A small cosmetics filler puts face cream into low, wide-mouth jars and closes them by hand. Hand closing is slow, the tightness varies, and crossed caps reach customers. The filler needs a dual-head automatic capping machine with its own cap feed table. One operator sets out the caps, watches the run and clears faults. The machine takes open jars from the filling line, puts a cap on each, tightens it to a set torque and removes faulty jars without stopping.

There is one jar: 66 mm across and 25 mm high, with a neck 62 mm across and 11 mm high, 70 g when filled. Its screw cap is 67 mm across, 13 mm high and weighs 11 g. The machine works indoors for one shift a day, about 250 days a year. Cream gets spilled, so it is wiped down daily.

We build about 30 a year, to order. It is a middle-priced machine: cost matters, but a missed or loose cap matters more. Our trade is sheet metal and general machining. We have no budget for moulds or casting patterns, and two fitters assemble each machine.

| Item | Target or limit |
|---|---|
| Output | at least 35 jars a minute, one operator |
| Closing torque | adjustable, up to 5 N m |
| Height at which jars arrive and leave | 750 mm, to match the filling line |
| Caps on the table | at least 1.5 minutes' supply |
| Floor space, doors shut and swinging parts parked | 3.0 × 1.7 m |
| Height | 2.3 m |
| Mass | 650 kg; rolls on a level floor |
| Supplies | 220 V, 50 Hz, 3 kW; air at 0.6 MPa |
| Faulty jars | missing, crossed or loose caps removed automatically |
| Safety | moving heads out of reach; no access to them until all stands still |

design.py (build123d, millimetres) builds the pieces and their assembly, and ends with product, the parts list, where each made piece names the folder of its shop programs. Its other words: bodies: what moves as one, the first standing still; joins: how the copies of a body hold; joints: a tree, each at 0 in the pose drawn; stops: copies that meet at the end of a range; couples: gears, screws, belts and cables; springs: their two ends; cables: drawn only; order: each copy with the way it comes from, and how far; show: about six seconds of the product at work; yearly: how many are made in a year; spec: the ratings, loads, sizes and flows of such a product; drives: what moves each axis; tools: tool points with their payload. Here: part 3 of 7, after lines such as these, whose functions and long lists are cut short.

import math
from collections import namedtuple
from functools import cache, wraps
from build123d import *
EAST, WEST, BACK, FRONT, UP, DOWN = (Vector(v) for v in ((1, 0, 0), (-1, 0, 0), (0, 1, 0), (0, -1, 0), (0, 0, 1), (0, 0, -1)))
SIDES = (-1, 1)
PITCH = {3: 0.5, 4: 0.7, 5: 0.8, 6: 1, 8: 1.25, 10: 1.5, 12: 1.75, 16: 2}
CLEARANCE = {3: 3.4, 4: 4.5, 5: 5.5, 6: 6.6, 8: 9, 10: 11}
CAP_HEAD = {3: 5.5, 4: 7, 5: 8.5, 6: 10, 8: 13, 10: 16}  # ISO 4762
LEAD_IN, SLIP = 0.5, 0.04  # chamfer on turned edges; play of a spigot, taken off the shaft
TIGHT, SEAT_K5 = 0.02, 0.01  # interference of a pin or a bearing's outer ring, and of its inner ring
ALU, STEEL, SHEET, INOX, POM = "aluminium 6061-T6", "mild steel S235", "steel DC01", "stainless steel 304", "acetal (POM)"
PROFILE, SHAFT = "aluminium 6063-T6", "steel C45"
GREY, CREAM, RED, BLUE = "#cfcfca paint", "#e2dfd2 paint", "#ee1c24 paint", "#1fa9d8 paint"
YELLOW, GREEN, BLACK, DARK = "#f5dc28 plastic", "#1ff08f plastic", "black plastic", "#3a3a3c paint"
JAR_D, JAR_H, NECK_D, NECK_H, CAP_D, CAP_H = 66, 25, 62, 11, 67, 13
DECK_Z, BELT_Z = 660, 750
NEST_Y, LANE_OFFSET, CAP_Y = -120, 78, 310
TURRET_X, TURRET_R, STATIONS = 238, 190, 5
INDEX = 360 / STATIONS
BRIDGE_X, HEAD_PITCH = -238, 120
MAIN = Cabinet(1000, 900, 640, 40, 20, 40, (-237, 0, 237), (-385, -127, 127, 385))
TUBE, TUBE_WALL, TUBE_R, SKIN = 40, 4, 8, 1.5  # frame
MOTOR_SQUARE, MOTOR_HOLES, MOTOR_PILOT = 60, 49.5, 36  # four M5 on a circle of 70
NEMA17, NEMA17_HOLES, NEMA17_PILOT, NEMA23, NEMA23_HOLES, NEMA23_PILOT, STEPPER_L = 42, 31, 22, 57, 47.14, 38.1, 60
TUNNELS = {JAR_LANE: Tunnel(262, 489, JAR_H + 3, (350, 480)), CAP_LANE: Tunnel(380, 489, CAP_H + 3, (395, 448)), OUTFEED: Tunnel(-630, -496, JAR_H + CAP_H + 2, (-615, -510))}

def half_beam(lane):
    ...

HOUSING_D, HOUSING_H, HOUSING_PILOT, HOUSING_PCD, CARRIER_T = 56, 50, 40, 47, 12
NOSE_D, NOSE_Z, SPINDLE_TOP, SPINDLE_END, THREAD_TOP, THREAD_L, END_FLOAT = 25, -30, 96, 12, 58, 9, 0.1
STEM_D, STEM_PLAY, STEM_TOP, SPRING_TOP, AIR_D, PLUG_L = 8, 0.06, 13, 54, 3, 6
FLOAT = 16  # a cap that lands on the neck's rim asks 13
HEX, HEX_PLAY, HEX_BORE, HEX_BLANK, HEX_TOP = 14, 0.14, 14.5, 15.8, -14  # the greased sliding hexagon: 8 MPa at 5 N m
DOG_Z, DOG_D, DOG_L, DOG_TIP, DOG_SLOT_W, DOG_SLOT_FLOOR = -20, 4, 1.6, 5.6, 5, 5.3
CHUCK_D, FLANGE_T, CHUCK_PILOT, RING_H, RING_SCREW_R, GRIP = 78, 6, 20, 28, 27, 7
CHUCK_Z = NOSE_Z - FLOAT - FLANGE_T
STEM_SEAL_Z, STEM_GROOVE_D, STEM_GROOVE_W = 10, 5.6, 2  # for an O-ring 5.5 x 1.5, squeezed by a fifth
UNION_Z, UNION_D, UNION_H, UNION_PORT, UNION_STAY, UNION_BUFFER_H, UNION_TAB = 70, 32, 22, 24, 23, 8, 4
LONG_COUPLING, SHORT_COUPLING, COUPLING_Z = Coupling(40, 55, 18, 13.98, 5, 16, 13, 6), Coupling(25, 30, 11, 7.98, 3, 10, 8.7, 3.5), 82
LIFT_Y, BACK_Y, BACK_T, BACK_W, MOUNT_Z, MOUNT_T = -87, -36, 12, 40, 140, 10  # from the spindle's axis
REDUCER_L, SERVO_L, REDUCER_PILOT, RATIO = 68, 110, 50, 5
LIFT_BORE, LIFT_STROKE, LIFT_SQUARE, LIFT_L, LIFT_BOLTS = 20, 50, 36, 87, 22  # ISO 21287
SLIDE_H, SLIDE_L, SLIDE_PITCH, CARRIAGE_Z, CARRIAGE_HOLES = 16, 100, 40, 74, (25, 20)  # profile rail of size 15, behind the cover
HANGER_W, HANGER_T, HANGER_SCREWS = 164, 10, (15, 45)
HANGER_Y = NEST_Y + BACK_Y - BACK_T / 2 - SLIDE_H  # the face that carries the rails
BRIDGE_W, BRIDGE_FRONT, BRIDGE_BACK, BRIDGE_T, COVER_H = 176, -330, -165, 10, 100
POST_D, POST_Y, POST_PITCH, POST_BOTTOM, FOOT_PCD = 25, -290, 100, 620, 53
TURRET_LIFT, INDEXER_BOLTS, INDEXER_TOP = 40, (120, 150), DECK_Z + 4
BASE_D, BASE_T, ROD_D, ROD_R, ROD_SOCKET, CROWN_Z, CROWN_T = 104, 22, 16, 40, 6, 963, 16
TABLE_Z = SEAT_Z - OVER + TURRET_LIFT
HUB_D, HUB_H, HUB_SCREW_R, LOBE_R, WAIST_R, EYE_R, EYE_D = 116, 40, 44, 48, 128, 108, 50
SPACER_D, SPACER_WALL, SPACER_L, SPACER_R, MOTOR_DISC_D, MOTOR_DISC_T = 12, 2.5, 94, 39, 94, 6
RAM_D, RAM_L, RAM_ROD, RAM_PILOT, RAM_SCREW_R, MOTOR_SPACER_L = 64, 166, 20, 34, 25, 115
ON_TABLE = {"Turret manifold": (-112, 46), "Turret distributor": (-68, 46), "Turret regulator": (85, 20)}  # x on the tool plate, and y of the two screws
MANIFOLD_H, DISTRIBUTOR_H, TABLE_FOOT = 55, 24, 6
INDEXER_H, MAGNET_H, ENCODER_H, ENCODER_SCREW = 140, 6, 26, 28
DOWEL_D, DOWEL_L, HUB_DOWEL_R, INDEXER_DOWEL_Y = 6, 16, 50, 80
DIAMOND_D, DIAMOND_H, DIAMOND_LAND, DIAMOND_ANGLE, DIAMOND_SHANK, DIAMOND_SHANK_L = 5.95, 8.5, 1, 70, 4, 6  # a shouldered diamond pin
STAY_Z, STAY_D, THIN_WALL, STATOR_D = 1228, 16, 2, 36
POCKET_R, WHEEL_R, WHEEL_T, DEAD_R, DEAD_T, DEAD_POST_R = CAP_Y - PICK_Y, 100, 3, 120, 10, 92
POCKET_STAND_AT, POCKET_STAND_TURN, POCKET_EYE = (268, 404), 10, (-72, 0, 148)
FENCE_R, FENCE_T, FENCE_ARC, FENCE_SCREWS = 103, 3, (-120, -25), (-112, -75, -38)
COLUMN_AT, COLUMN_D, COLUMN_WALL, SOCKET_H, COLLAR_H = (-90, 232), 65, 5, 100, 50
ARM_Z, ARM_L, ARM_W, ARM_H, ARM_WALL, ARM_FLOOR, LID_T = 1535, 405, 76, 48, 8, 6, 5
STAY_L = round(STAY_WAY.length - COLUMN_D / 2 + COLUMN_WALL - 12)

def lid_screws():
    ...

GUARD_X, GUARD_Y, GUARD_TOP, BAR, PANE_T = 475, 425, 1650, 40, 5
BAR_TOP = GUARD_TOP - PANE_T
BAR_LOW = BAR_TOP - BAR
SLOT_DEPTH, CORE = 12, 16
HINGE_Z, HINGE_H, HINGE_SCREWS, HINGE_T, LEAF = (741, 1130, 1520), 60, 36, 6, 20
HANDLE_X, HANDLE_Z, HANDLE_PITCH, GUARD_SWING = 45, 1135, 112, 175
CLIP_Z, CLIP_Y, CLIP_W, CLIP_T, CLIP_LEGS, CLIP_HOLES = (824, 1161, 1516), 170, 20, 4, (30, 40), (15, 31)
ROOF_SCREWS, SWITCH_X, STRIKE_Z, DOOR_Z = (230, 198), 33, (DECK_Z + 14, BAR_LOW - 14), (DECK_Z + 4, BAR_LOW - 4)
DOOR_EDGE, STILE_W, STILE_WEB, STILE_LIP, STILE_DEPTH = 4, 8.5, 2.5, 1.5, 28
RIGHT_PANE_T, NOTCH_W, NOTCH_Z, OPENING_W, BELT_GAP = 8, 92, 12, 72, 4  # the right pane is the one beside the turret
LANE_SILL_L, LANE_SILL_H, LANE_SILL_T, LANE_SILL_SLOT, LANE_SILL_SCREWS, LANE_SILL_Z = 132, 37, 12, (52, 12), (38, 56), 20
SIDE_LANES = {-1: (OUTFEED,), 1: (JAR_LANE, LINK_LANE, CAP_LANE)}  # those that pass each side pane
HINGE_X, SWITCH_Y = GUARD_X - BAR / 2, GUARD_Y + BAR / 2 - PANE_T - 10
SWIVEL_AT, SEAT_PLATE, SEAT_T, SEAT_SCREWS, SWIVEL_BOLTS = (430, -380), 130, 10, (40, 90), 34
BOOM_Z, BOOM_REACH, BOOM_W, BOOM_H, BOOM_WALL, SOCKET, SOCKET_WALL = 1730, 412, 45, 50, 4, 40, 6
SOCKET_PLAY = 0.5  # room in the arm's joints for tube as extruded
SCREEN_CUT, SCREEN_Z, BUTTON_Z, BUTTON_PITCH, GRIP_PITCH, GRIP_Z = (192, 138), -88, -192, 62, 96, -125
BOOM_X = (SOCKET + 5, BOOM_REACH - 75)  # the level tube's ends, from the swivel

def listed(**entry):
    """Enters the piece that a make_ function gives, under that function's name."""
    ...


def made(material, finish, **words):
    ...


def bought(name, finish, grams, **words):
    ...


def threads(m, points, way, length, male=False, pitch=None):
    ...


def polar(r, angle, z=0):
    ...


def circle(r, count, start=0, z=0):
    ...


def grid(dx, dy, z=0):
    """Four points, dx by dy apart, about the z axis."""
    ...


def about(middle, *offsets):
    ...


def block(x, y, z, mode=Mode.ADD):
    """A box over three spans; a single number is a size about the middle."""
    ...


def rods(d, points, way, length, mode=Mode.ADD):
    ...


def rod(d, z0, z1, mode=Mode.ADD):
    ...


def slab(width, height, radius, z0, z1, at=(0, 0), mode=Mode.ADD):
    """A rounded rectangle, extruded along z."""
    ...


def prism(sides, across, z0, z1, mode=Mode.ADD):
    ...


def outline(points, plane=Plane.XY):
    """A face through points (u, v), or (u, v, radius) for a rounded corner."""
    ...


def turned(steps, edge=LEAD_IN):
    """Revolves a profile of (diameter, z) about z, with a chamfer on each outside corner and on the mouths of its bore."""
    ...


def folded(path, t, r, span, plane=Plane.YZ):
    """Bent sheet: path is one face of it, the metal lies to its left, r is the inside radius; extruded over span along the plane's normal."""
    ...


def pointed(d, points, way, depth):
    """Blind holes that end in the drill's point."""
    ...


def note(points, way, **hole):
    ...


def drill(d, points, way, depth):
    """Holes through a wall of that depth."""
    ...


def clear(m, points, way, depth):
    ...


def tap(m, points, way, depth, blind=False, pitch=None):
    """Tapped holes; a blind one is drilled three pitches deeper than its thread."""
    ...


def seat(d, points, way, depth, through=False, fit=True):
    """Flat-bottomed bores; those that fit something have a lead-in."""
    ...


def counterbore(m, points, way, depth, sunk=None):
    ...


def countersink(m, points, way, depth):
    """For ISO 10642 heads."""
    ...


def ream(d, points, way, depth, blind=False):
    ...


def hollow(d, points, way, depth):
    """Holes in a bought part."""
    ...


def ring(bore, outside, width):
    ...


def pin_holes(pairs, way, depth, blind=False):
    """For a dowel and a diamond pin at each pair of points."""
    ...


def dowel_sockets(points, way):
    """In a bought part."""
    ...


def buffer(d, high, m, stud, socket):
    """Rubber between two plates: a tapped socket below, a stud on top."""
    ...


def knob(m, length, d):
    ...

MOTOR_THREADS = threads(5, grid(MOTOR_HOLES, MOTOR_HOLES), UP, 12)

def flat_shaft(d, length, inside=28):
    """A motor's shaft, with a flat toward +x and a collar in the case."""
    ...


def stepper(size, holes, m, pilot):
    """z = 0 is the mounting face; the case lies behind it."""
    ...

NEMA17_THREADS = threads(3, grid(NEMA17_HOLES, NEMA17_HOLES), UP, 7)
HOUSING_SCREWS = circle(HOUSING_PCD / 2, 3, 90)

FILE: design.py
CHUCK_SPRING = {"wire": 0.8, "outer": 7.2, "active_coils": 20, "free_length": 55, "fitted_length": SPRING_TOP - STEM_TOP, "ends": "closed"}
RING_SCREWS = circle(RING_SCREW_R, 3, 90, CHUCK_Z + FLANGE_T)
DOG_SLOT_Z = DOG_Z - (DOG_SLOT_W - DOG_D + FLOAT) / 2


@made("stainless steel 420", "stainless steel")
def make_chuck():
    """Its hardened hexagon slides in the spindle's nose and takes the torque; the dog screw only keeps it in. The air comes down its middle."""
    stem, flange = STEM_D - STEM_PLAY, CHUCK_Z + FLANGE_T
    with BuildPart() as chuck:
        turned([(AIR_D, STEM_TOP), (stem, STEM_TOP), (stem, HEX_TOP), (HEX_BLANK, HEX_TOP), (HEX_BLANK, flange), (CHUCK_D, flange), (CHUCK_D, CHUCK_Z),
                (CHUCK_PILOT - SLIP, CHUCK_Z), (CHUCK_PILOT - SLIP, CHUCK_Z - 3), (AIR_D, CHUCK_Z - 3)], 0.3)
        groove = [(d / 2, z) for d, order in ((STEM_GROOVE_D, 1), (STEM_D, -1)) for z in about(STEM_SEAL_Z, STEM_GROOVE_W / 2)[::order]]
        revolve(outline(groove, Plane.XZ), Axis.Z, mode=Mode.SUBTRACT)
        with BuildSketch(Plane.XY.offset(flange)):
            Circle(HEX_BLANK)
            RegularPolygon((HEX - HEX_PLAY) / 2, 6, major_radius=False, mode=Mode.SUBTRACT)
        extrude(amount=HEX_TOP - flange, mode=Mode.SUBTRACT)
        with BuildSketch(Plane.XZ.offset(-DOG_SLOT_FLOOR)):
            with Locations((0, DOG_SLOT_Z)):
                SlotCenterToCenter(FLOAT, DOG_SLOT_W, rotation=90)
        extrude(amount=-4, mode=Mode.SUBTRACT)
        countersink(4, RING_SCREWS, DOWN, FLANGE_T)
    return chuck.part


@bought("ORING 5.5x1.5", "black rubber", 0.04, material="rubber NBR")
def make_stem_seal():
    with BuildPart() as seal:
        Torus((5.5 + 1.5) / 2, 1.5 / 2)
    return seal.part


RING_HOLES = circle(RING_SCREW_R, 3, 90, RING_H)


@bought(f"air gripper ring with urethane bladder for caps of {CAP_D}, 0.6 MPa, port with face seal", "#1878c8 paint", 190, threads=threads(4, RING_HOLES, DOWN, 9))
def make_gripper_ring():
    """Drawn vented. At 0.6 MPa its bladder presses 640 N on the cap's rim and holds 15 N m; at the turret's 0.15 MPa, 2.7 N m."""
    bore, outside = CAP_D + 0.8, CHUCK_D - 2
    with BuildPart() as gripper:
        turned([(0, GRIP), (bore, GRIP), (bore, 1.5), (bore + 3, 0), (outside, 0), (outside, RING_H), (CHUCK_PILOT, RING_H), (CHUCK_PILOT, RING_H - 3), (AIR_D, RING_H - 3), (AIR_D, RING_H - 12), (0, RING_H - 12)], 0.3)
        hollow(4, RING_HOLES, DOWN, 9)
    return gripper.part


@bought("short dog point set screw ISO 4028 M6x8", "blackened steel", 1, threads=threads(6, [(0, 0, 0)], DOWN, 8 - DOG_L, True))
def make_dog_screw():
    with BuildPart() as screw:
        turned([(0, 0), (6, 0), (6, DOG_L - 8), (DOG_D, DOG_L - 8), (DOG_D, -8), (0, -8)], 0.2)
        prism(6, 3, -3, 0, Mode.SUBTRACT)
    return screw.part


def clamp_screws(c, y):
    return [(c.x, y, z) for z in (COUPLING_Z + c.hub / 2, COUPLING_Z + c.length - c.hub / 2)]


def coupling(c):
    """Two slit hubs; the elastic spider between them, which takes up offset and tilt, is drawn as one with them"""
    low, top, step = COUPLING_Z, COUPLING_Z + c.length, SPINDLE_TOP + 0.5
    waist = [(c.d, low + c.hub), (c.d - 1, low + c.hub), (c.d - 1, top - c.hub), (c.d, top - c.hub)]
    with BuildPart() as hubs:
        turned([(SPINDLE_END, low), (c.d, low), *waist, (c.d, top), (c.bore, top), (c.bore, step), (SPINDLE_END, step)], 0.3)
        for span in ((low, low + c.hub - 1), (top - c.hub + 1, top)):
            block((0, c.d / 2), 1, span, Mode.SUBTRACT)
        hollow(CAP_HEAD[c.m] + 0.5, clamp_screws(c, c.seat), BACK, c.d / 2)
        hollow(CLEARANCE[c.m], clamp_screws(c, c.seat), FRONT, c.seat)
        hollow(c.m, clamp_screws(c, 0), FRONT, c.d / 2)
    return hubs.part


def flexible_coupling(c, rating, grams):
    name = f"flexible jaw coupling {c.d} x {c.length} without backlash, clamp hubs {SPINDLE_END} and {round(c.bore)}, {rating}"
    return bought(name, "aluminium", grams, threads=threads(c.m, clamp_screws(c, -0.5), FRONT, c.screw - c.seat + 0.5))


@flexible_coupling(SHORT_COUPLING, "3 N m", 30)
def make_short_coupling():
    return coupling(SHORT_COUPLING)


@flexible_coupling(LONG_COUPLING, "17 N m, 34 at peak", 140)
def make_long_coupling():
    return coupling(LONG_COUPLING)


UNION_TAB_Z = HOUSING_H + UNION_BUFFER_H


@bought(f"rotary air union for a shaft of {SPINDLE_END}, two seals, 0.6 MPa, 500 rpm, side port for tube 4", "aluminium", 50)
def make_rotary_union():
    """Rides on the spindle; a rubber buffer under its tab keeps it from turning."""
    bore, (low, top), (a, b) = SPINDLE_END + 0.06, about(UNION_Z, UNION_H / 2), about(UNION_Z, 3)
    with BuildPart() as union:
        slab(16, 12, 3, UNION_TAB_Z, UNION_TAB_Z + UNION_TAB, (UNION_STAY - 2, 0))
        rods(9, [(-UNION_PORT, 0, UNION_Z)], EAST, UNION_PORT - UNION_D / 2 + 2)
        turned([(bore, low), (UNION_D, low), (UNION_D, top), (bore, top), (bore, b), (bore + 4, b), (bore + 4, a), (bore, a)])
        hollow(4, [(-UNION_PORT, 0, UNION_Z)], EAST, UNION_PORT)
        hollow(4.5, [(UNION_STAY, 0, UNION_TAB_Z)], UP, UNION_TAB)
    return union.part


@bought(f"rubber buffer 10 x {UNION_BUFFER_H}, stud and socket M4", "black rubber", 3, threads=threads(4, [(0, 0, 0)], UP, 5) + threads(4, [(0, 0, UNION_BUFFER_H)], UP, 6, True))
def make_union_buffer():
    return buffer(10, UNION_BUFFER_H, 4, 6, 5)


# ---- Tightening heads ----
def lift_bolts(z):
    return [(x, LIFT_Y + y, z) for x, y, _ in grid(LIFT_BOLTS, LIFT_BOLTS)]


def back_bolts(z):
    return [(s * 11, BACK_Y, z) for s in SIDES]


def carriage_bolts(y):
    return [(x, y, CARRIAGE_Z + z) for x, z, _ in grid(*CARRIAGE_HOLES)]


def slide_bolts(x, y, top):
    return [(x, y, top - SLIDE_L / 2 + k * SLIDE_PITCH) for k in (-1, 0, 1)]


def hanger_bolts(z):
    return [(x, HANGER_Y - HANGER_T / 2, z) for x in about(0, *HANGER_SCREWS)]


SLIDE = f"miniature profile rail guide 15 x {SLIDE_L}, tapped from below, with one preloaded carriage: 4.6 kN, 45 N m about the rail"


def rail_section(play):
    """y = 0 is the rail's base."""
    right = [(7.5 + play, 0), (7.5 + play, 6 - play), (6.3 + play, 6 - play), (6.3 + play, 8 + play), (7.5 + play, 8 + play), (7.5 + play, 10 + play)]
    return outline(right + [(-x, y) for x, y in right[::-1]])


@bought(SLIDE, "steel", 106, threads=threads(4, slide_bolts(0, 0, 0), BACK, 7))
def make_lift_rail():
    with BuildPart() as rail:
        extrude(rail_section(0), -SLIDE_L)
        hollow(4, slide_bolts(0, 0, 0), BACK, 7)
    return rail.part


@bought(SLIDE, "steel", 59, threads=threads(3, carriage_bolts(SLIDE_H), FRONT, 5))
def make_lift_carriage():
    """Takes the cap's torque and the head's tilt; z as on the head."""
    with BuildPart() as carriage:
        block(32, (4, SLIDE_H), tuple(about(CARRIAGE_Z, 21)))
        extrude(rail_section(0.03), MOUNT_Z, mode=Mode.SUBTRACT)
        hollow(3, carriage_bolts(SLIDE_H), FRONT, 5)
    return carriage.part


@made(ALU, "aluminium")
def make_rail_hanger():
    """Under the bridge plate, for both rails; x from the bridge's middle, y as in the machine, z = 0 on top."""
    with BuildPart() as plate:
        block(HANGER_W, (HANGER_Y - HANGER_T, HANGER_Y), (-SLIDE_L, 0))
        tap(5, hanger_bolts(0), DOWN, 13, blind=True)
        countersink(4, [p for x in about(0, HEAD_PITCH / 2) for p in slide_bolts(x, HANGER_Y - HANGER_T, 0)], BACK, HANGER_T)
    return plate.part


@made(ALU, "aluminium")
def make_head_arm():
    r = HOUSING_D / 2 + 3
    with BuildPart() as arm:
        with BuildSketch():
            Circle(r)
            Polygon((-r, 0), (-r, BACK_Y - 6), (-14, LIFT_Y - 14), (14, LIFT_Y - 14), (r, BACK_Y - 6), (r, 0), align=None)
        extrude(amount=-CARRIER_T)
        seat(HOUSING_PILOT, [(0, 0, 0)], DOWN, CARRIER_T, through=True)
        clear(4, HOUSING_SCREWS, DOWN, CARRIER_T)
        clear(5, back_bolts(0), DOWN, CARRIER_T)
        clear(6, [(0, LIFT_Y, 0)], DOWN, CARRIER_T)
    return arm.part


@made(ALU, "aluminium")
def make_head_back():
    with BuildPart() as bar:
        block(BACK_W, (BACK_Y - BACK_T / 2, BACK_Y + BACK_T / 2), (0, MOUNT_Z))
        tap(5, back_bolts(0), UP, 12, blind=True)
        tap(5, back_bolts(MOUNT_Z), DOWN, 12, blind=True)
        clear(3, carriage_bolts(BACK_Y + BACK_T / 2), FRONT, BACK_T)
    return bar.part


@made(ALU, "aluminium")
def make_reducer_plate():
    with BuildPart() as plate:
        slab(64, 32 - BACK_Y + 7, 4, 0, MOUNT_T, (0, (32 + BACK_Y - 7) / 2))
        seat(REDUCER_PILOT, [(0, 0, MOUNT_T)], DOWN, MOUNT_T, through=True)
        clear(5, grid(MOTOR_HOLES, MOTOR_HOLES, MOUNT_T) + back_bolts(MOUNT_T), DOWN, MOUNT_T)
    return plate.part


CLAMP_SCREW = (11.5, 5, REDUCER_L - 10)
REDUCER, SERVO = "planetary reducer 60 square, 5:1, 20 N m", "servo motor 220 V 400 W, 1.27 N m, 17-bit encoder, 60 square"


@bought(REDUCER, "#6c6c70 paint", 750, threads=MOTOR_THREADS + threads(5, grid(MOTOR_HOLES, MOTOR_HOLES, REDUCER_L), DOWN, 12))
def make_reducer_case():
    with BuildPart() as case:
        slab(MOTOR_SQUARE, MOTOR_SQUARE, 4, 0, 14)
        rod(54, 14, REDUCER_L - 16)
        slab(MOTOR_SQUARE, MOTOR_SQUARE, 4, REDUCER_L - 16, REDUCER_L)
        rod(REDUCER_PILOT - SLIP, -3, 0)
        rod(REDUCER_PILOT, REDUCER_L - 3.5, REDUCER_L, Mode.SUBTRACT)
        for d, z0, z1 in ((14.04, -3, 30), (22, 6, 14), (24.06, 30, REDUCER_L), (30, 40, 48), (42, REDUCER_L - 16, REDUCER_L)):
            rod(d, z0, z1, Mode.SUBTRACT)
        hollow(9, [(CLAMP_SCREW[0], MOTOR_SQUARE / 2, CLAMP_SCREW[2])], FRONT, MOTOR_SQUARE / 2)
        hollow(5, grid(MOTOR_HOLES, MOTOR_HOLES), UP, 12)
        hollow(5, grid(MOTOR_HOLES, MOTOR_HOLES, REDUCER_L), DOWN, 12)
    return case.part


@bought(REDUCER, "steel", 90)
def make_reducer_output():
    with BuildPart() as shaft:
        add(flat_shaft(14, 30, 29.5))
        rod(8.2, 20, 29.5, Mode.SUBTRACT)
    return shaft.part


@bought(REDUCER, "steel", 110, threads=threads(4, [(CLAMP_SCREW[0], -0.5, CLAMP_SCREW[2])], FRONT, 13))
def make_reducer_input():
    """Sun gear and slit hub, which clamps the servo's shaft."""
    x, y, z = CLAMP_SCREW
    with BuildPart() as hub:
        turned([(0, 21), (8, 21), (8, 30), (24, 30), (24, 40.05), (29.8, 40.05), (29.8, 47.95), (24, 47.95), (24, z - 5), (36, z - 5), (36, z + 5), (13.98, z + 5), (13.98, 36), (0, 36)], 0)
        block((0, 20), 1, (z - 8, z + 5), Mode.SUBTRACT)
        hollow(8, [CLAMP_SCREW], BACK, 20)
        hollow(4.4, [CLAMP_SCREW], FRONT, y)
        hollow(4, [(x, 0, z)], FRONT, 20)
    return hub.part


@bought(SERVO, "#4a4547 paint", 1100)
def make_servo_case():
    with BuildPart() as case:
        slab(MOTOR_SQUARE, MOTOR_SQUARE, 4, 0, 7)
        half, cut = MOTOR_SQUARE / 2, 13
        corners = [(half, cut), (cut, half), (-cut, half), (-half, cut)]
        extrude(outline(corners + [(-x, -y) for x, y in corners], Plane.XY.offset(7)), 73)
        slab(56, 56, 24, 80, SERVO_L)
        chamfer(case.edges().group_by(Axis.Z)[-1], 3)
        block(18, (-half - 9, -half + 2), (60, 98))  # plugs for power and encoder
        rod(REDUCER_PILOT - SLIP, -3, 0)
        for d, z0, z1 in ((14.04, -3, 72), (30, 12, 64), (12, SERVO_L - 1.5, SERVO_L)):
            rod(d, z0, z1, Mode.SUBTRACT)
        hollow(5.4, grid(MOTOR_HOLES, MOTOR_HOLES), UP, 7)
    return case.part


@bought(SERVO, "steel", 300)
def make_servo_rotor():
    with BuildPart() as rotor:
        rod(13.98, -30, 70)
        rod(29.4, 12.05, 63.95)
    return rotor.part


def cover_screws():
    return [(s * BRIDGE_W / 2, y, BRIDGE_T / 2) for s in SIDES for y in (BRIDGE_FRONT + 30, BRIDGE_BACK - 20)]


@made(ALU, "#e6e6e2 paint")
def make_bridge_plate():
    """x from the bridge's middle, y as in the machine."""
    half = BRIDGE_W / 2
    with BuildPart() as plate:
        extrude(outline([(-half, BRIDGE_BACK, 2), (-half, BRIDGE_FRONT, 8), (half, BRIDGE_FRONT, 8), (half, BRIDGE_BACK, 2)]), BRIDGE_T)
        counterbore(5, [(s * HEAD_PITCH / 2 + x, NEST_Y + y, BRIDGE_T) for s in SIDES for x, y, _ in lift_bolts(0)] + hanger_bolts(BRIDGE_T), DOWN, BRIDGE_T, 5)
        countersink(8, [(s * POST_PITCH / 2, POST_Y, BRIDGE_T) for s in SIDES], DOWN, BRIDGE_T)
        with BuildSketch():  # the servo cables pass here
            with Locations(*((s * 28, -220) for s in SIDES)):
                SlotOverall(56, 18, rotation=90)
        extrude(amount=BRIDGE_T, mode=Mode.SUBTRACT)
        for p in cover_screws():
            tap(4, [p], WEST * math.copysign(1, p[0]), 9, blind=True)
    return plate.part


@made(INOX, "stainless steel")
def make_head_cover():
    half, front = BRIDGE_W / 2 + SKIN, BRIDGE_FRONT - SKIN
    with BuildPart() as cover:
        folded([(-half, BRIDGE_BACK), (-half, front), (half, front), (half, BRIDGE_BACK)], SKIN, 6, (BRIDGE_T - COVER_H, BRIDGE_T), Plane.XY)
        for p in cover_screws():
            clear(4, [p], EAST * math.copysign(1, p[0]), SKIN)
    return cover.part


# ---- Turret ----
INDEXER = "cam indexer size 80, 5 stops, with brake gear motor 220 V 0.2 kW 30:1, overload clutch and dwell switch"
ROD_SPOTS, BASE_BOLTS, BASE_DOWEL, HUB_DOWELS = circle(ROD_R, 3, 0), circle(ROD_R, 3, 60), polar(ROD_R, 30)[:2], circle(HUB_DOWEL_R, 2, 30)
INDEXER_DOWELS, ENCODER_HOLES = [(0, y, 0) for y in about(0, INDEXER_DOWEL_Y)], [(0, y, -INDEXER_H) for y in about(0, ENCODER_SCREW)]

@bought(INDEXER, "#59636b paint", 34000, threads=threads(10, grid(*INDEXER_BOLTS), DOWN, 22) + threads(4, ENCODER_HOLES, UP, 10))
def make_indexer_case():
    with BuildPart() as case:
        slab(150, 190, 10, -INDEXER_H, 0)
        block((-65, 45), (95, 185), (-135, -30))
        rods(115, [(-10, 185, -92)], BACK, 135)
        block((47, 77), (215, 285), (-120, -64))
        rod(70.06, -60, 0, Mode.SUBTRACT)
        rod(110, -50, -20, Mode.SUBTRACT)
        rod(20.06, -INDEXER_H, -60, Mode.SUBTRACT)
        hollow(10, grid(*INDEXER_BOLTS), DOWN, 22)
        hollow(4, ENCODER_HOLES, UP, 10)
        dowel_sockets(INDEXER_DOWELS, DOWN)
    return case.part


@bought(INDEXER, "steel", 4200, threads=threads(8, circle(ROD_R, 3, 60, INDEXER_TOP - MAIN.top), DOWN, 18) + threads(6, [(0, 0, -INDEXER_H)], UP, 10))
def make_indexer_flange():
    top = INDEXER_TOP - MAIN.top
    with BuildPart() as flange:
        turned([(0, 10 - INDEXER_H), (6, 10 - INDEXER_H), (6, -INDEXER_H), (20, -INDEXER_H), (20, -59), (70, -59), (70, -49.95), (109, -49.95), (109, -20.05), (70, -20.05), (70, 1), (100, 1), (100, top), (30 - SLIP, top), (30 - SLIP, top + 5), (0, top + 5)], 0)
        hollow(8, circle(ROD_R, 3, 60, top), DOWN, 18)
        dowel_sockets([(*BASE_DOWEL, top)], DOWN)
    return flange.part


@bought("magnet holder 16 with stud M6, for an angle encoder", "aluminium", 6, threads=threads(6, [(0, 0, 0)], UP, 8, True))
def make_encoder_magnet():
    with BuildPart() as holder:
        prism(6, 14, -MAGNET_H, 0)
        rod(6, 0, 8)
    return holder.part


@bought("magnetic absolute angle encoder 24 V, 14 bit, RS-485, without contact", BLACK, 70)
def make_turret_encoder():
    """On the indexer's output, past its clutch: it tells which head stands where, and whether the turret is on station and at rest."""
    with BuildPart() as encoder:
        slab(20, 2 * ENCODER_SCREW + 12, 6, -INDEXER_H - 4, -INDEXER_H)
        rod(44, -INDEXER_H - ENCODER_H, -INDEXER_H)
        rod(22, -INDEXER_H - MAGNET_H - 1, -INDEXER_H, Mode.SUBTRACT)
        hollow(4.4, ENCODER_HOLES, DOWN, 4)
    return encoder.part


@bought("V-ring seal 100 S", "black rubber", 20, material="rubber NBR")
def make_turret_seal():
    """Stretched over the turret's base; its lip runs on the deck, z = 0."""
    with BuildPart() as seal:
        turned([(BASE_D - 1.5, 4.2), (BASE_D - 1.5, 13.5), (BASE_D + 5, 13.5), (BASE_D + 12, 7), (BASE_D + 12, 5), (BASE_D + 6, 4.5), (BASE_D + 16, 1), (BASE_D + 15, 0)], 0)
    return seal.part


@made(ALU, DARK)
def make_turret_base():
    with BuildPart() as base:
        turned([(30, 0), (BASE_D, 0), (BASE_D, BASE_T), (30, BASE_T)])
        counterbore(8, ROD_SPOTS, UP, BASE_T)
        seat(ROD_D, circle(ROD_R, 3, 0, BASE_T), DOWN, ROD_SOCKET)
        counterbore(8, circle(ROD_R, 3, 60, BASE_T), DOWN, BASE_T)
        ream(DIAMOND_SHANK, [(*BASE_DOWEL, BASE_T)], DOWN, BASE_T)
    return base.part


ROD_Z = INDEXER_TOP + BASE_T - ROD_SOCKET
ROD_L = CROWN_Z + ROD_SOCKET - ROD_Z


@bought(f"hardened ground shaft 16 g6 x {ROD_L}, both ends tapped M8", "chrome", 430, threads=threads(8, [(0, 0, 0)], UP, 20) + threads(8, [(0, 0, ROD_L)], DOWN, 20))
def make_guide_rod():
    with BuildPart() as shaft:
        turned([(8, 0), (ROD_D - 0.02, 0), (ROD_D - 0.02, ROD_L), (8, ROD_L), (8, ROD_L - 20), (0, ROD_L - 20), (0, 20), (8, 20)])
    return shaft.part


@bought("linear ball bushing LM16UU", "steel", 69)
def make_ball_bushing():
    return ring(ROD_D + 0.02, 28, 37)


@made(ALU, DARK)
def make_guide_hub():
    with BuildPart() as hub:
        turned([(24, -HUB_H), (HUB_D, -HUB_H), (HUB_D, 0), (24, 0)])
        seat(28, ROD_SPOTS, DOWN, 37)  # for LM16UU bushings
        drill(20, ROD_SPOTS, DOWN, HUB_H)
        tap(6, circle(HUB_SCREW_R, 3, 60), DOWN, 16, blind=True)
        ream(DOWEL_D, HUB_DOWELS, DOWN, DOWEL_L / 2 + 1, blind=True)
    return hub.part


def at_stations(points):
    """Points about one head's axis, for all five heads."""
    return [tuple((Rot(0, 0, k * INDEX) * Pos(TURRET_R, 0, 0) * Pos(*p)).position) for k in range(STATIONS) for p in points]


SPACER_SPOTS = circle(SPACER_R, 3, 30)
TABLE_HOLES = [(x, s * y, 0) for x, y in ON_TABLE.values() for s in SIDES]


@made(ALU, "#8d8b88 paint")
def make_tool_plate():
    with BuildPart() as plate:
        with BuildSketch():
            with BuildLine():
                for k in range(STATIONS):
                    lobe = lambda angle, k=k: Vector(polar(TURRET_R, k * INDEX)) + Vector(polar(LOBE_R, k * INDEX + angle))
                    ThreePointArc(lobe(-100), lobe(0), lobe(100))
                    ThreePointArc(lobe(100), polar(WAIST_R + 22, (k + 0.5) * INDEX), lobe(-100).rotate(Axis.Z, INDEX))
            make_face()
        extrude(amount=-CARRIER_T)
        seat(HOUSING_PILOT, at_stations([(0, 0, 0)]), DOWN, CARRIER_T, through=True)
        clear(4, at_stations(HOUSING_SCREWS), DOWN, CARRIER_T)
        tap(6, at_stations(SPACER_SPOTS), DOWN, CARRIER_T)
        drill(EYE_D, [p for p in circle(EYE_R, STATIONS, INDEX / 2) if p[0] > -EYE_R + 1], DOWN, CARRIER_T)
        drill(20, ROD_SPOTS, DOWN, CARRIER_T)
        clear(6, circle(HUB_SCREW_R, 3, 60), DOWN, CARRIER_T)
        clear(10, [(0, 0, 0)], DOWN, CARRIER_T)
        tap(4, TABLE_HOLES, DOWN, CARRIER_T)
        pin_holes([HUB_DOWELS], DOWN, CARRIER_T)
    return plate.part


@made(ALU, "aluminium")
def make_turret_crown():
    with BuildPart() as crown:
        turned([(RAM_PILOT, 0), (BASE_D, 0), (BASE_D, CROWN_T), (RAM_PILOT, CROWN_T)])
        seat(ROD_D, ROD_SPOTS, UP, ROD_SOCKET)
        clear(8, ROD_SPOTS, UP, CROWN_T)
        clear(5, circle(RAM_SCREW_R, 3, 60), UP, CROWN_T)
    return crown.part


RAM = "round air cylinder 50 x 40, with reed switches, throttles and pilot check valve"
RAM_TIP = TABLE_Z - CROWN_Z - CROWN_T


@bought(RAM, "aluminium", 900, threads=threads(5, circle(RAM_SCREW_R, 3, 60), UP, 12) + threads(12, [(0, 0, RAM_L)], DOWN, 12))
def make_ram_body():
    with BuildPart() as body:
        turned([(RAM_ROD + 0.06, -6), (RAM_PILOT - SLIP, -6), (RAM_PILOT - SLIP, 0), (RAM_D, 0), (RAM_D, 34), (RAM_D - 8, 34), (RAM_D - 8, RAM_L - 36), (RAM_D + 2, RAM_L - 36), (RAM_D + 2, RAM_L),
                (12, RAM_L), (12, RAM_L - 12), (0, RAM_L - 12), (0, 80 + TURRET_LIFT), (50, 80 + TURRET_LIFT), (50, 45), (RAM_ROD + 0.06, 45)])
        rods(5, circle(RAM_D / 2 - 3, 4, 0, 33), UP, RAM_L - 68)  # tie rods
        hollow(5, circle(RAM_SCREW_R, 3, 60), UP, 12)
    return body.part


@bought(RAM, "chrome", 620, threads=threads(10, [(0, 0, RAM_TIP)], UP, 22))
def make_ram_rod():
    with BuildPart() as piston:
        turned([(10, RAM_TIP), (RAM_ROD, RAM_TIP), (RAM_ROD, 45 + TURRET_LIFT), (49.9, 45 + TURRET_LIFT), (49.9, 80 + TURRET_LIFT), (0, 80 + TURRET_LIFT), (0, RAM_TIP + 22), (10, RAM_TIP + 22)], 0)
    return piston.part


SLIP_RING = "slip ring, 8 ways of 10 A, with one air passage"
STAY_LEVEL = STAY_Z - CROWN_Z - CROWN_T - RAM_L


@bought(SLIP_RING, "aluminium", 110, threads=threads(12, [(0, 0, 0)], DOWN, 10, True))
def make_slip_ring_rotor():
    with BuildPart() as rotor:
        turned([(0, -10), (12, -10), (12, 0), (38, 0), (38, 10), (22, 10), (18, 42), (18, 50), (24, 50), (24, 56), (18, 56), (18, 66), (0, 66)], 0)
    return rotor.part


@bought(SLIP_RING, "aluminium", 150, threads=threads(4, [(19, 0, STAY_LEVEL + 14)], DOWN, 6))
def make_slip_ring_stator():
    with BuildPart() as stator:
        turned([(18.06, 43), (26, 43), (STATOR_D, 56), (STATOR_D, STAY_LEVEL + 14), (0, STAY_LEVEL + 14), (0, 67), (18.06, 67), (18.06, 56.05), (24.2, 56.05), (24.2, 49.95), (18.06, 49.95)], 0)
        block((0, 27), 24, (STAY_LEVEL - 12, STAY_LEVEL + 14))
        hollow(STAY_D + 0.1, [(27, 0, STAY_LEVEL)], WEST, 17)
        hollow(4, [(19, 0, STAY_LEVEL + 14)], DOWN, 8)
    return stator.part


def table_foot(name, width):
    y = ON_TABLE[name][1]
    slab(width, 2 * y + 10, 3, 0, TABLE_FOOT)
    hollow(4.4, [(0, s * y, 0) for s in SIDES], UP, TABLE_FOOT)


@bought("valve island 24 V with bus node and two pressure zones: one 5/2 and five 3/2 valves, 10 wide", "#55555a paint", 620)
def make_turret_manifold():
    with BuildPart() as island:
        table_foot("Turret manifold", 56)
        block(56, 82, (TABLE_FOOT, 24))
        with Locations((0, -9.5, 24)), GridLocations(1, 10.5, 1, 6):
            Box(56, 10, MANIFOLD_H - 24, align=(Align.CENTER, Align.CENTER, Align.MIN))
        block(56, (23, 41), (24, MANIFOLD_H))
    return island.part


@bought("distributor for 24 V and bus, 10 A, with eight sockets M8", BLACK, 130)
def make_turret_distributor():
    with BuildPart() as box:
        table_foot("Turret distributor", 24)
        block(24, 82, (TABLE_FOOT, DISTRIBUTOR_H - 6))
        rods(9, [(0, y, DISTRIBUTOR_H - 6) for y in range(-35, 36, 10)], UP, 6)
    return box.part


@bought("miniature air regulator M5 on its foot, set to 0.15 MPa", "#55555a paint", 90)
def make_turret_regulator():
    with BuildPart() as regulator:
        table_foot("Turret regulator", 26)
        slab(26, 26, 3, TABLE_FOOT, 40)
        rod(18, 40, 58)
    return regulator.part


@made(ALU, "aluminium")
def make_motor_disc():
    with BuildPart() as disc:
        rod(MOTOR_DISC_D, 0, MOTOR_DISC_T)
        seat(NEMA17_PILOT, [(0, 0, MOTOR_DISC_T)], DOWN, MOTOR_DISC_T, through=True)
        clear(3, grid(NEMA17_HOLES, NEMA17_HOLES, MOTOR_DISC_T), DOWN, MOTOR_DISC_T)
        clear(6, circle(SPACER_R, 3, 30, MOTOR_DISC_T), DOWN, MOTOR_DISC_T)
    return disc.part


PLACING_STEPPER = "closed-loop stepper motor NEMA 17 with driver and shaft 8, 24 V 2 A, 0.6 N m"


@bought(PLACING_STEPPER, "#262628 paint", 420, threads=NEMA17_THREADS)
def make_placing_motor_case():
    return stepper(NEMA17, NEMA17_HOLES, 3, NEMA17_PILOT)


@bought(PLACING_STEPPER, "steel", 40)
def make_placing_motor_shaft():
    return flat_shaft(8, 24, STEPPER_L)


# ---- Cap wheel and column ----
DEAD_POSTS = circle(DEAD_POST_R, 3, 60)
FENCE_HOLES = [polar((FENCE_R + DEAD_R) / 2, a) for a in FENCE_SCREWS]
WHEEL_PIN, WHEEL_CLAMP_H, WHEEL_Z, WHEEL_HUB_TOP = polar(13.5, 45), 48, 0.5, 44


@made(ALU, "aluminium")
def make_dead_plate():
    """The caps slide on it; z = 0 is level with the cap lane."""
    with BuildPart() as plate:
        with BuildSketch():
            Circle(DEAD_R)
            with Locations((WHEEL_R + 1, 0)):
                Rectangle(40, 94, align=(Align.MIN, Align.CENTER), mode=Mode.SUBTRACT)
        extrude(amount=-DEAD_T)
        drill(NEMA23_PILOT + 0.3, [(0, 0, 0)], DOWN, DEAD_T)
        countersink(5, grid(NEMA23_HOLES, NEMA23_HOLES), DOWN, DEAD_T)
        counterbore(6, DEAD_POSTS, DOWN, DEAD_T)
        tap(4, FENCE_HOLES, DOWN, DEAD_T)
    return plate.part


@made(POM, YELLOW)
def make_cap_fence():
    with BuildPart() as fence:
        with BuildSketch():
            with BuildLine():
                inside, outside = (CenterArc((0, 0), r, FENCE_ARC[0], FENCE_ARC[1] - FENCE_ARC[0]) for r in (FENCE_R, DEAD_R))
                Line(inside @ 0, outside @ 0)
                Line(inside @ 1, outside @ 1)
            make_face()
        extrude(amount=FENCE_T)
        countersink(4, [(x, y, FENCE_T) for x, y, _ in FENCE_HOLES], DOWN, FENCE_T)
    return fence.part


@made(POM, "white plastic")
def make_cap_wheel():
    with BuildPart() as wheel:
        with BuildSketch():
            Circle(WHEEL_R)
            with PolarLocations(POCKET_R + 40, 4):
                SlotCenterToCenter(80, CAP_D + 1, mode=Mode.SUBTRACT)
            fillet(vertices().filter_by(lambda v: abs(Vector(v).length - WHEEL_R) < 0.01), 3)
        extrude(amount=WHEEL_T)
        drill(20.2, [(0, 0, 0)], UP, WHEEL_T)
        rods(3.1, [WHEEL_PIN], UP, WHEEL_T, Mode.SUBTRACT)
        note([WHEEL_PIN], UP, d=3.1, depth=WHEEL_T, through=True, jig=True)
    return wheel.part


@made("stainless steel 303", "stainless steel")
def make_wheel_hub():
    with BuildPart() as hub:
        turned([(0, -7), (35, -7), (35, WHEEL_Z), (20, WHEEL_Z), (20, WHEEL_HUB_TOP), (0, WHEEL_HUB_TOP)])
        pointed(8, [(0, 0, -7)], UP, 23)
        note([(0, 0, -7)], UP, d=8, depth=23, through=False, ream=True)
        tap(8, [(0, 0, WHEEL_HUB_TOP)], DOWN, 17, blind=True)
        tap(5, [(10, 0, 7)], WEST, 7)
        rods(3, [(*WHEEL_PIN[:2], -7)], UP, 7 + WHEEL_Z, Mode.SUBTRACT)
        note([(*WHEEL_PIN[:2], -7)], UP, d=3, depth=7 + WHEEL_Z, through=True, ream=True)
    return hub.part


@listed(bought="ISO2338 3x10")
def make_wheel_pin():
    with BuildPart() as pin:
        turned([(0, 0), (3 + TIGHT, 0), (3 + TIGHT, 10), (0, 10)], 0.3)
    return pin.part


@made(ALU, "aluminium")
def make_wheel_clamp():
    with BuildPart() as bell:
        turned([(20.2, 0), (50, 0), (50, 22), (36, 22), (36, WHEEL_CLAMP_H), (9, WHEEL_CLAMP_H), (9, WHEEL_CLAMP_H - 6), (20.2, WHEEL_CLAMP_H - 6)])
    return bell.part


@bought("star knob M8x20", BLACK, 28, threads=threads(8, [(0, 0, 0)], DOWN, 20, True))
def make_wheel_knob():
    return knob(8, 20, 38)


@bought("sensor stand: rod 12 with stud M8, cross clamp with tommy screw, arm with eye M18x1", "#77716c paint", 260, threads=threads(8, [(0, 0, 0)], DOWN, 12, True) + threads(18, [POCKET_EYE], UP, 8, pitch=1))
def make_pocket_stand():
    """Its sensor finds a cap that no head has taken out of its pocket."""
    x, _, z = POCKET_EYE
    with BuildPart() as stand:
        rod(8, -12, 0)
        prism(6, 17, 0, 6)
        rod(12, 6, z + 22)
        slab(28, 22, 5, z - 8, z + 16)
        rods(8, [(0, 0, z + 4)], WEST, -x - 10)
        rods(26, [POCKET_EYE], UP, 8)
        rods(5, [(0, 0, z + 4)], BACK, 24)
        rods(4, [(-12, 22, z + 4)], EAST, 24)
        hollow(18, [POCKET_EYE], UP, 8)
    return stand.part


WHEEL_STEPPER = "stepper motor NEMA 23 with absolute encoder, 24 V 3 A, 1.2 N m"


@bought(WHEEL_STEPPER, DARK, 700, threads=threads(5, grid(NEMA23_HOLES, NEMA23_HOLES), UP, 11))
def make_wheel_motor_case():
    return stepper(NEMA23, NEMA23_HOLES, 5, NEMA23_PILOT)


@bought(WHEEL_STEPPER, "steel", 40)
def make_wheel_motor_shaft():
    return flat_shaft(8, 24, STEPPER_L)


COLUMN_BOLTS = circle(47, 4, 20, 12)


@made(ALU, "aluminium")
def make_column_foot():
    with BuildPart() as foot:
        turned([(55, 0), (110, 0), (110, 12), (79, 12), (79, SOCKET_H), (COLUMN_D + 0.2, SOCKET_H), (COLUMN_D + 0.2, 12), (55, 12)])
        clear(8, COLUMN_BOLTS, DOWN, 12)
        tap(8, [(0, 39.5, z) for z in (35, 80)], FRONT, 9)
    return foot.part


COLUMN_Z = DECK_Z + 12


@made(PROFILE, "aluminium")
def make_column():
    with BuildPart() as tube:
        rod(COLUMN_D, 0, ARM_Z - 18 - COLUMN_Z)
        rod(COLUMN_D - 2 * COLUMN_WALL, 0, ARM_Z, Mode.SUBTRACT)
        drill(STAY_D, [(COLUMN_D / 2, 0, STAY_Z - COLUMN_Z)], WEST, COLUMN_WALL + 2)
    return tube.part


@made(PROFILE, "aluminium")
def make_stay():
    """Keeps the slip ring's stator from turning, and is the conduit of the turret's cable."""
    return ring(STAY_D - 2 * THIN_WALL, STAY_D, STAY_L)


@made(ALU, "aluminium")
def make_column_collar():
    with BuildPart() as collar:
        turned([(30, 0), (ARM_W - 1, 0), (ARM_W - 1, -COLLAR_H), (COLUMN_D + 0.2, -COLLAR_H), (COLUMN_D + 0.2, -18), (30, -18)])
        tap(5, circle(23, 3, 0), DOWN, 11, blind=True)
        tap(6, [(0, ARM_W / 2 - 0.5, -35)], FRONT, 7)
    return collar.part


CAMERA_HOLES = [(ARM_L, s * 18, 0) for s in SIDES]


@made(ALU, CREAM)
def make_top_arm():
    with BuildPart() as duct:
        for width, z in ((ARM_W, 0), (ARM_W - 2 * ARM_WALL, ARM_FLOOR)):
            with BuildSketch(Plane.XY.offset(z)):
                with Locations((ARM_L / 2, 0)):
                    SlotCenterToCenter(ARM_L, width)
            extrude(amount=ARM_H - z, mode=Mode.SUBTRACT if z else Mode.ADD)
        drill(24, [(0, 0, 0)], UP, ARM_FLOOR)
        drill(16, [(ARM_L, 0, 0)], UP, ARM_FLOOR)
        clear(5, circle(23, 3, 0) + CAMERA_HOLES, UP, ARM_FLOOR)
        tap(4, [(x, y, ARM_H) for x, y in lid_screws()], DOWN, 10, blind=True)
    return duct.part


@made(ALU, CREAM)
def make_top_arm_lid():
    with BuildPart() as lid:
        with BuildSketch():
            with Locations((ARM_L / 2, 0)):
                SlotCenterToCenter(ARM_L, ARM_W + 6)
        extrude(amount=LID_T)
        countersink(4, [(x, y, LID_T) for x, y in lid_screws()], DOWN, LID_T)
    return lid.part


@bought("vision sensor 24 V 4 W with ring light", "aluminium", 260, threads=threads(5, [(0, y, 0) for _, y, _ in CAMERA_HOLES], DOWN, 10))
def make_camera():
    with BuildPart() as camera:
        turned([(0, 0), (62, 0), (62, -42), (40, -42), (34, -36), (0, -36)])
        hollow(5, [(0, y, 0) for _, y, _ in CAMERA_HOLES], DOWN, 10)
    return camera.part


@bought(f"cream jar {JAR_D} x {JAR_H}, filled", "#f2d81e plastic", 70, prop=True, material="PP")
def make_jar():  # jar and cap without their thread
    with BuildPart() as jar:
        turned([(0, 0), (JAR_D, 0), (JAR_D, JAR_H - NECK_H), (NECK_D, JAR_H - NECK_H), (NECK_D, JAR_H), (NECK_D - 5, JAR_H), (NECK_D - 5, JAR_H - 2), (0, JAR_H - 2)], 1)
    return jar.part


@bought(f"screw cap {CAP_D} x {CAP_H}", "#14aef0 plastic", 11, prop=True, material="PP")
def make_cap():
    with BuildPart() as cap:
        turned([(0, CAP_H), (CAP_D, CAP_H), (CAP_D, 0), (NECK_D + 0.4, 0), (NECK_D + 0.4, NECK_H), (0, NECK_H)], 0.2)
    return cap.part


# ---- Guard ----
def slotted_bar():
    """The corners of the 40 x 40 profile with four slots of 8."""
    half, floor_ = BAR / 2, BAR / 2 - SLOT_DEPTH
    side = [(half, 1.5 - half), (half, -4), (half - 4, -4), (half - 4, -10), (half - 7.5, -10), (floor_, -5.5), (floor_, 5.5), (half - 7.5, 10), (half - 4, 10), (half - 4, 4), (half, 4), (half, half - 1.5)]
    return [p for x, y in [(1, 0), (0, 1), (-1, 0), (0, -1)] for p in ((u * x - v * y, u * y + v * x) for u, v in side)]


def guard_bar(length, holes, tapped=5):
    """Along z; the cross holes run along y and are tapped through the core."""
    with BuildPart() as bar:
        extrude(outline(slotted_bar()), length)
        rod(6.8, 0, length, Mode.SUBTRACT)
        for z, way in ((0, UP), (length, DOWN)):
            rods(8, [(0, 0, z)], way, 22, Mode.SUBTRACT)
            note([(0, 0, z)], way, d=6.8, depth=27, through=False, tap=8, pitch=PITCH[8], tap_depth=22)
        for m, levels in holes.items():
            tap(m, [(0, -CORE / 2, z) for z in levels], BACK, CORE)
    return bar.part


@made(PROFILE, BLUE)
def make_guard_post():
    return guard_bar(BAR_LOW - DECK_Z, {5: [z - DECK_Z for h in HINGE_Z for z in about(h, HINGE_SCREWS / 2)] + [z - DECK_Z for z in CLIP_Z]})


@made(PROFILE, "aluminium")
def make_guard_long_rail():
    half = GUARD_X - BAR / 2
    return guard_bar(2 * half, {4: [half + s * SWITCH_X + x for s in SIDES for x, _, _ in SWITCH_HOLES], 5: about(half, ROOF_SCREWS[0]), 6: [half + GUARD_X - v for v in SEAT_SCREWS[1:]] + [half + GUARD_X - SEAT_SCREWS[0] - 12]})


@made(PROFILE, "aluminium")
def make_guard_short_rail():
    half = GUARD_Y - BAR / 2
    return guard_bar(2 * half, {5: about(half, ROOF_SCREWS[1], CLIP_Y), 6: [half + GUARD_Y - v for v in SEAT_SCREWS[1:]] + [half + GUARD_Y - SEAT_SCREWS[0] - 12]})


@bought("three-way corner cube for profile 40", "#9fd2e6 paint", 110)
def make_corner_cube():
    with BuildPart() as cube:
        Box(BAR, BAR, BAR)
        chamfer(cube.edges(), 1.5)
        for way in (WEST, FRONT, DOWN):
            hollow(8.5, [way * (BAR / 2)], -way, 5)
            hollow(14.5, [way * (BAR / 2 - 5)], -way, BAR)
    return cube.part


@made("PC", "clear")
def make_guard_door():
    """x from the middle of the guard toward the hinges, y from the floor; it is used with either face out."""
    (low, high), back = DOOR_Z, HINGE_X - 2
    with BuildPart() as pane:
        slab(back - DOOR_EDGE, high - low, 4, 0, PANE_T, ((back + DOOR_EDGE) / 2, (low + high) / 2))
        clear(5, [(HINGE_X - LEAF, z, PANE_T) for h in HINGE_Z for z in about(h, HINGE_SCREWS / 2)], DOWN, PANE_T)
        clear(6, [(HANDLE_X, z, PANE_T) for z in about(HANDLE_Z, HANDLE_PITCH / 2)], DOWN, PANE_T)
        clear(4, [(x, z, PANE_T) for x in about(SWITCH_X, 12) for z in STRIKE_Z], DOWN, PANE_T)
    return pane.part


def stile_section():
    """x from the middle of the guard, y inward from the door's outer face; the groove leaves a tenth for the glue."""
    back, tip, outer, inner_ = DOOR_EDGE - STILE_WEB, DOOR_EDGE - STILE_WEB + STILE_W, -0.1, PANE_T + 0.1
    lips = [(tip, outer - STILE_LIP), (tip, outer), (DOOR_EDGE, outer), (DOOR_EDGE, inner_), (tip, inner_), (tip, inner_ + STILE_LIP), (DOOR_EDGE, inner_ + STILE_LIP)]
    return [(back, outer - STILE_LIP), *lips, (DOOR_EDGE, STILE_DEPTH), (back, STILE_DEPTH)]


@made(PROFILE, DARK)
def make_door_stile():
    """Stiffens a door's free edge between its two locks: 150 N at the handle bend it by 4."""
    with BuildPart() as stile:
        extrude(outline(stile_section()), (DOOR_Z[1] - DOOR_Z[0]) / 2, both=True)
    return stile.part


def clip_spots():
    y = GUARD_Y - BAR / 2 - CLIP_HOLES[1]
    return [(s * y, z) for s in SIDES for z in CLIP_Z] + [(s * CLIP_Y, BAR_LOW - CLIP_HOLES[1]) for s in SIDES]


def sill_spots(i):
    return [(y, DECK_Z + LANE_SILL_Z) for lane in SIDE_LANES[i] for y in about(lane.line, LANE_SILL_SCREWS[1])]


def lane_notch(lane, low):
    """Close round the lane and its work. No work passes on the link lane, so there the pane comes down to the belt."""
    side, shoulder = NOTCH_W / 2, lane.top + NOTCH_Z
    if lane in TUNNELS:
        middle = [(OPENING_W / 2, shoulder), (OPENING_W / 2, lane.top + TUNNELS[lane].height, 3.5)]
    else:
        middle = [(half_beam(lane) - 3, shoulder, 3.5), (half_beam(lane) - 3, lane.top + BELT_GAP, 2)]
    right = [(side, low), (side, shoulder, 3.5), *middle]
    return [(lane.line + s * p[0], *p[1:]) for s in SIDES for p in right[::-s]]


def guard_side(i, thick):
    """x is the machine's y; the lanes pass through notches in its lower edge, where it is screwed to their sills."""
    half, low = GUARD_Y - BAR / 2 - 2, DECK_Z + 2
    notches = [p for lane in SIDE_LANES[i] for p in lane_notch(lane, low)]
    with BuildPart() as pane:
        extrude(outline([(-half, low, 4), *notches, (half, low, 4), (half, BAR_LOW - 2, 4), (-half, BAR_LOW - 2, 4)]), thick)
        clear(5, [(y, z, thick) for y, z in clip_spots() + sill_spots(i)], DOWN, thick)
    return pane.part


@made("PC", "clear")
def make_guard_right_side():
    return guard_side(1, RIGHT_PANE_T)


@made("PC", "clear")
def make_guard_left_side():
    return guard_side(-1, PANE_T)


def sill_screws(i, lane, z):
    return [(i * (GUARD_X + BAR / 2 - PANE_T - LANE_SILL_T / 2), y, z) for y in about(lane.line, LANE_SILL_SCREWS[0])]


@made(POM, BLACK)
def make_lane_sill():
    """Shuts the notch under a lane, but for a slot for the cables, and backs the pane; x across the lane, y up from the deck."""
    with BuildPart() as bar:
        slab(LANE_SILL_L, LANE_SILL_H, 2, -LANE_SILL_T / 2, LANE_SILL_T / 2, (0, LANE_SILL_H / 2))
        with BuildSketch():
            with Locations((0, LANE_SILL_Z)):
                SlotOverall(*LANE_SILL_SLOT)
        extrude(amount=LANE_SILL_T, both=True, mode=Mode.SUBTRACT)
        clear(5, [(x, LANE_SILL_H, 0) for x in about(0, LANE_SILL_SCREWS[0])], FRONT, LANE_SILL_H)
        tap(5, [(x, LANE_SILL_Z, LANE_SILL_T / 2) for x in about(0, LANE_SILL_SCREWS[1])], DOWN, LANE_SILL_T)
    return bar.part


def roof_screws():
    return grid(2 * ROOF_SCREWS[0], 2 * GUARD_Y, PANE_T) + grid(2 * GUARD_X, 2 * ROOF_SCREWS[1], PANE_T)


@made("PC", "clear")
def make_guard_roof():
    x, y, cut = GUARD_X + BAR / 2 - 4, GUARD_Y + BAR / 2 - 4, SEAT_PLATE - 2
    with BuildPart() as pane:
        extrude(outline([(-x, -y, 4), (x - cut, -y), (x - cut, cut - y, 4), (x, cut - y), (x, y, 4), (-x, y, 4)]), PANE_T)
        clear(5, roof_screws(), DOWN, PANE_T)
    return pane.part


@made(INOX, "stainless steel")
def make_pane_clip():
    """An angle: its heel is the origin, the short leg runs along x on the profile and the long one along y behind the pane."""
    a, b = CLIP_LEGS
    with BuildPart() as clip:
        extrude(outline([(0, 0), (a, 0), (a, CLIP_T), (CLIP_T, CLIP_T), (CLIP_T, b), (0, b)]), CLIP_W / 2, both=True)
        clear(5, [(CLIP_HOLES[0], 0, 0)], BACK, CLIP_T)
        tap(5, [(0, CLIP_HOLES[1], 0)], EAST, CLIP_T)
    return clip.part


HINGE = "guard door hinge 60 x 60, glass-filled nylon"
LEAF_HOLES = [(-LEAF, 0, z) for z in about(0, HINGE_SCREWS / 2)]


@bought(HINGE, BLACK, 22)
def make_hinge_post_leaf():
    """The pin is the z axis; the leaves lie on y = HINGE_T."""
    with BuildPart() as leaf:
        block((7, 32), (0, HINGE_T), HINGE_H)
        for s in SIDES:
            block((0, 7), (0, HINGE_T), (s * 15, s * HINGE_H / 2))
            rods(12, [(0, 0, s * 15)], UP * s, 15)
        rod(5, -15, 15)
        hollow(5.4, [(LEAF, 0, z) for _, _, z in LEAF_HOLES], BACK, HINGE_T)
    return leaf.part


@bought(HINGE, BLACK, 16, threads=threads(5, LEAF_HOLES, BACK, HINGE_T))
def make_hinge_door_leaf():
    with BuildPart() as leaf:
        block((-32, -7), (0, HINGE_T), HINGE_H)
        block((-7, 0), (0, HINGE_T), 29.6)
        rod(12, -14.8, 14.8)
        rod(5.1, -15, 15, Mode.SUBTRACT)
        hollow(5, LEAF_HOLES, BACK, HINGE_T)
    return leaf.part


def bow(pitch, d, high, m):
    """A handle whose feet stand on z = 0, along y."""
    with BuildPart() as handle:
        with BuildLine(Plane.YZ) as path:
            FilletPolyline((-pitch / 2, 0), (-pitch / 2, high), (pitch / 2, high), (pitch / 2, 0), radius=d)
        with BuildSketch() as section:
            with Locations((0, -pitch / 2)):
                Circle(d / 2)
        sweep(section.sketch, path.line)
        hollow(m, [(0, s * pitch / 2, 0) for s in SIDES], UP, 12)
    return handle.part


@bought("bow handle, holes M6 112 apart", BLACK, 30, threads=threads(6, [(0, y, 0) for y in about(0, HANDLE_PITCH / 2)], UP, 12))
def make_door_handle():
    return bow(HANDLE_PITCH, 14, 28, 6)


@bought("bow handle, holes M5 96 apart", "#c8921e plastic", 30, threads=threads(5, [(0, y, 0) for y in about(0, GRIP_PITCH / 2)], UP, 12))
def make_pendant_handle():
    return bow(GRIP_PITCH, 12, 28, 5)


SWITCH_HOLES = [(x, SWITCH_Y - GUARD_Y, 14) for x in about(0, 15)]


@bought("coded door switch 24 V, two channels, with monitored locking magnet 300 N", "#77716c plastic", 170)
def make_door_switch():
    """One at the foot and one at the head of each door; they let go only when the machine stands and its air is dumped."""
    with BuildPart() as switch:
        slab(48, 46, 3, 0, 16, (0, 23))
        block(48, (0, 16), (16, 24))
        hollow(4.4, SWITCH_HOLES, DOWN, 14)
        hollow(7.6, SWITCH_HOLES, UP, 10)
    return switch.part


@bought("coded actuator with steel keeper, for the door switch", BLACK, 22, threads=threads(4, [(x, 0, 0) for x in about(0, 12)], UP, 9))
def make_door_keeper():
    with BuildPart() as keeper:
        slab(44, 18, 3, 0, 10)
        hollow(4, [(x, 0, 0) for x in about(0, 12)], UP, 9)
    return keeper.part


# ---- Pendant, control box and tower lights ----
def seat_screws():
    """In the machine's x and y."""
    spots = (SEAT_SCREWS[0] + 12, SEAT_SCREWS[1])
    return [(GUARD_X - v, -GUARD_Y) for v in spots] + [(GUARD_X, v - GUARD_Y) for v in spots]


@made(ALU, CREAM)
def make_pendant_seat():
    with BuildPart() as plate:
        slab(SEAT_PLATE, SEAT_PLATE, 5, 0, SEAT_T)
        drill(26, [(0, 0, 0)], UP, SEAT_T)
        clear(5, grid(SWIVEL_BOLTS, SWIVEL_BOLTS), UP, SEAT_T)
        countersink(6, [(x - SWIVEL_AT[0], y - SWIVEL_AT[1], SEAT_T) for x, y in seat_screws()], DOWN, SEAT_T)
    return plate.part


SWIVEL = "support arm top joint with friction ring and stops, for tube 45 x 50"
SWIVEL_H = BOOM_Z - BAR_TOP - SEAT_T
OUTER_W, OUTER_H = BOOM_W + 2 * SOCKET_WALL, BOOM_H + 2 * SOCKET_WALL
SOCKET_W, SOCKET_SPAN = BOOM_W + SOCKET_PLAY, (-BOOM_H / 2 - SOCKET_PLAY, BOOM_H / 2)  # a tube lies against the wall that its screw passes
SWIVEL_RANGE = (-100, 10)


def stop_sector(start, arc, z0, z1, mode):
    extrude(outline([(0, 0)] + [polar(34, start + arc * k / 4)[:2] for k in range(5)], Plane.XY.offset(z0)), z1 - z0, mode=mode)


@bought(SWIVEL, "#202022 paint", 380, threads=threads(5, grid(SWIVEL_BOLTS, SWIVEL_BOLTS), UP, 11))
def make_swivel_base():
    top = SWIVEL_H - OUTER_H / 2
    with BuildPart() as base:
        turned([(26, 0), (78, 0), (78, top - 8), (72, top), (40.06, top), (40.06, 26), (48.2, 26), (48.2, 18), (26, 18)], 1)
        stop_sector(SWIVEL_RANGE[0] - 10, SWIVEL_RANGE[1] - SWIVEL_RANGE[0] + 20, 28, 36, Mode.SUBTRACT)
        hollow(5, grid(SWIVEL_BOLTS, SWIVEL_BOLTS), UP, 11)
    return base.part


@bought(SWIVEL, "#c9c6bc paint", 520)
def make_swivel_head():
    with BuildPart() as head:
        block((-34, BOOM_X[0] + SOCKET), OUTER_W, (SWIVEL_H - OUTER_H / 2, SWIVEL_H + OUTER_H / 2))
        chamfer(head.edges().filter_by(Axis.X), 3)
        turned([(0, 18.1), (48, 18.1), (48, 25.9), (40, 25.9), (40, SWIVEL_H), (0, SWIVEL_H)], 0)
        extrude(outline([(0, 0), polar(28, -10)[:2], polar(28, 10)[:2]], Plane.XY.offset(29)), 6)
        block((BOOM_X[0], BOOM_X[0] + SOCKET), SOCKET_W, tuple(SWIVEL_H + z for z in SOCKET_SPAN), Mode.SUBTRACT)
        block((-20, BOOM_X[0]), 36, (SWIVEL_H - 21, SWIVEL_H + 21), Mode.SUBTRACT)
        rod(30, 18, SWIVEL_H, Mode.SUBTRACT)
        slab(40, 38, 6, SWIVEL_H + OUTER_H / 2, SWIVEL_H + OUTER_H / 2 + 2)  # cable lid
        hollow(6.5, [(BOOM_X[0] + SOCKET / 2, 0, SWIVEL_H + OUTER_H / 2)], DOWN, SOCKET_WALL)
    return head.part
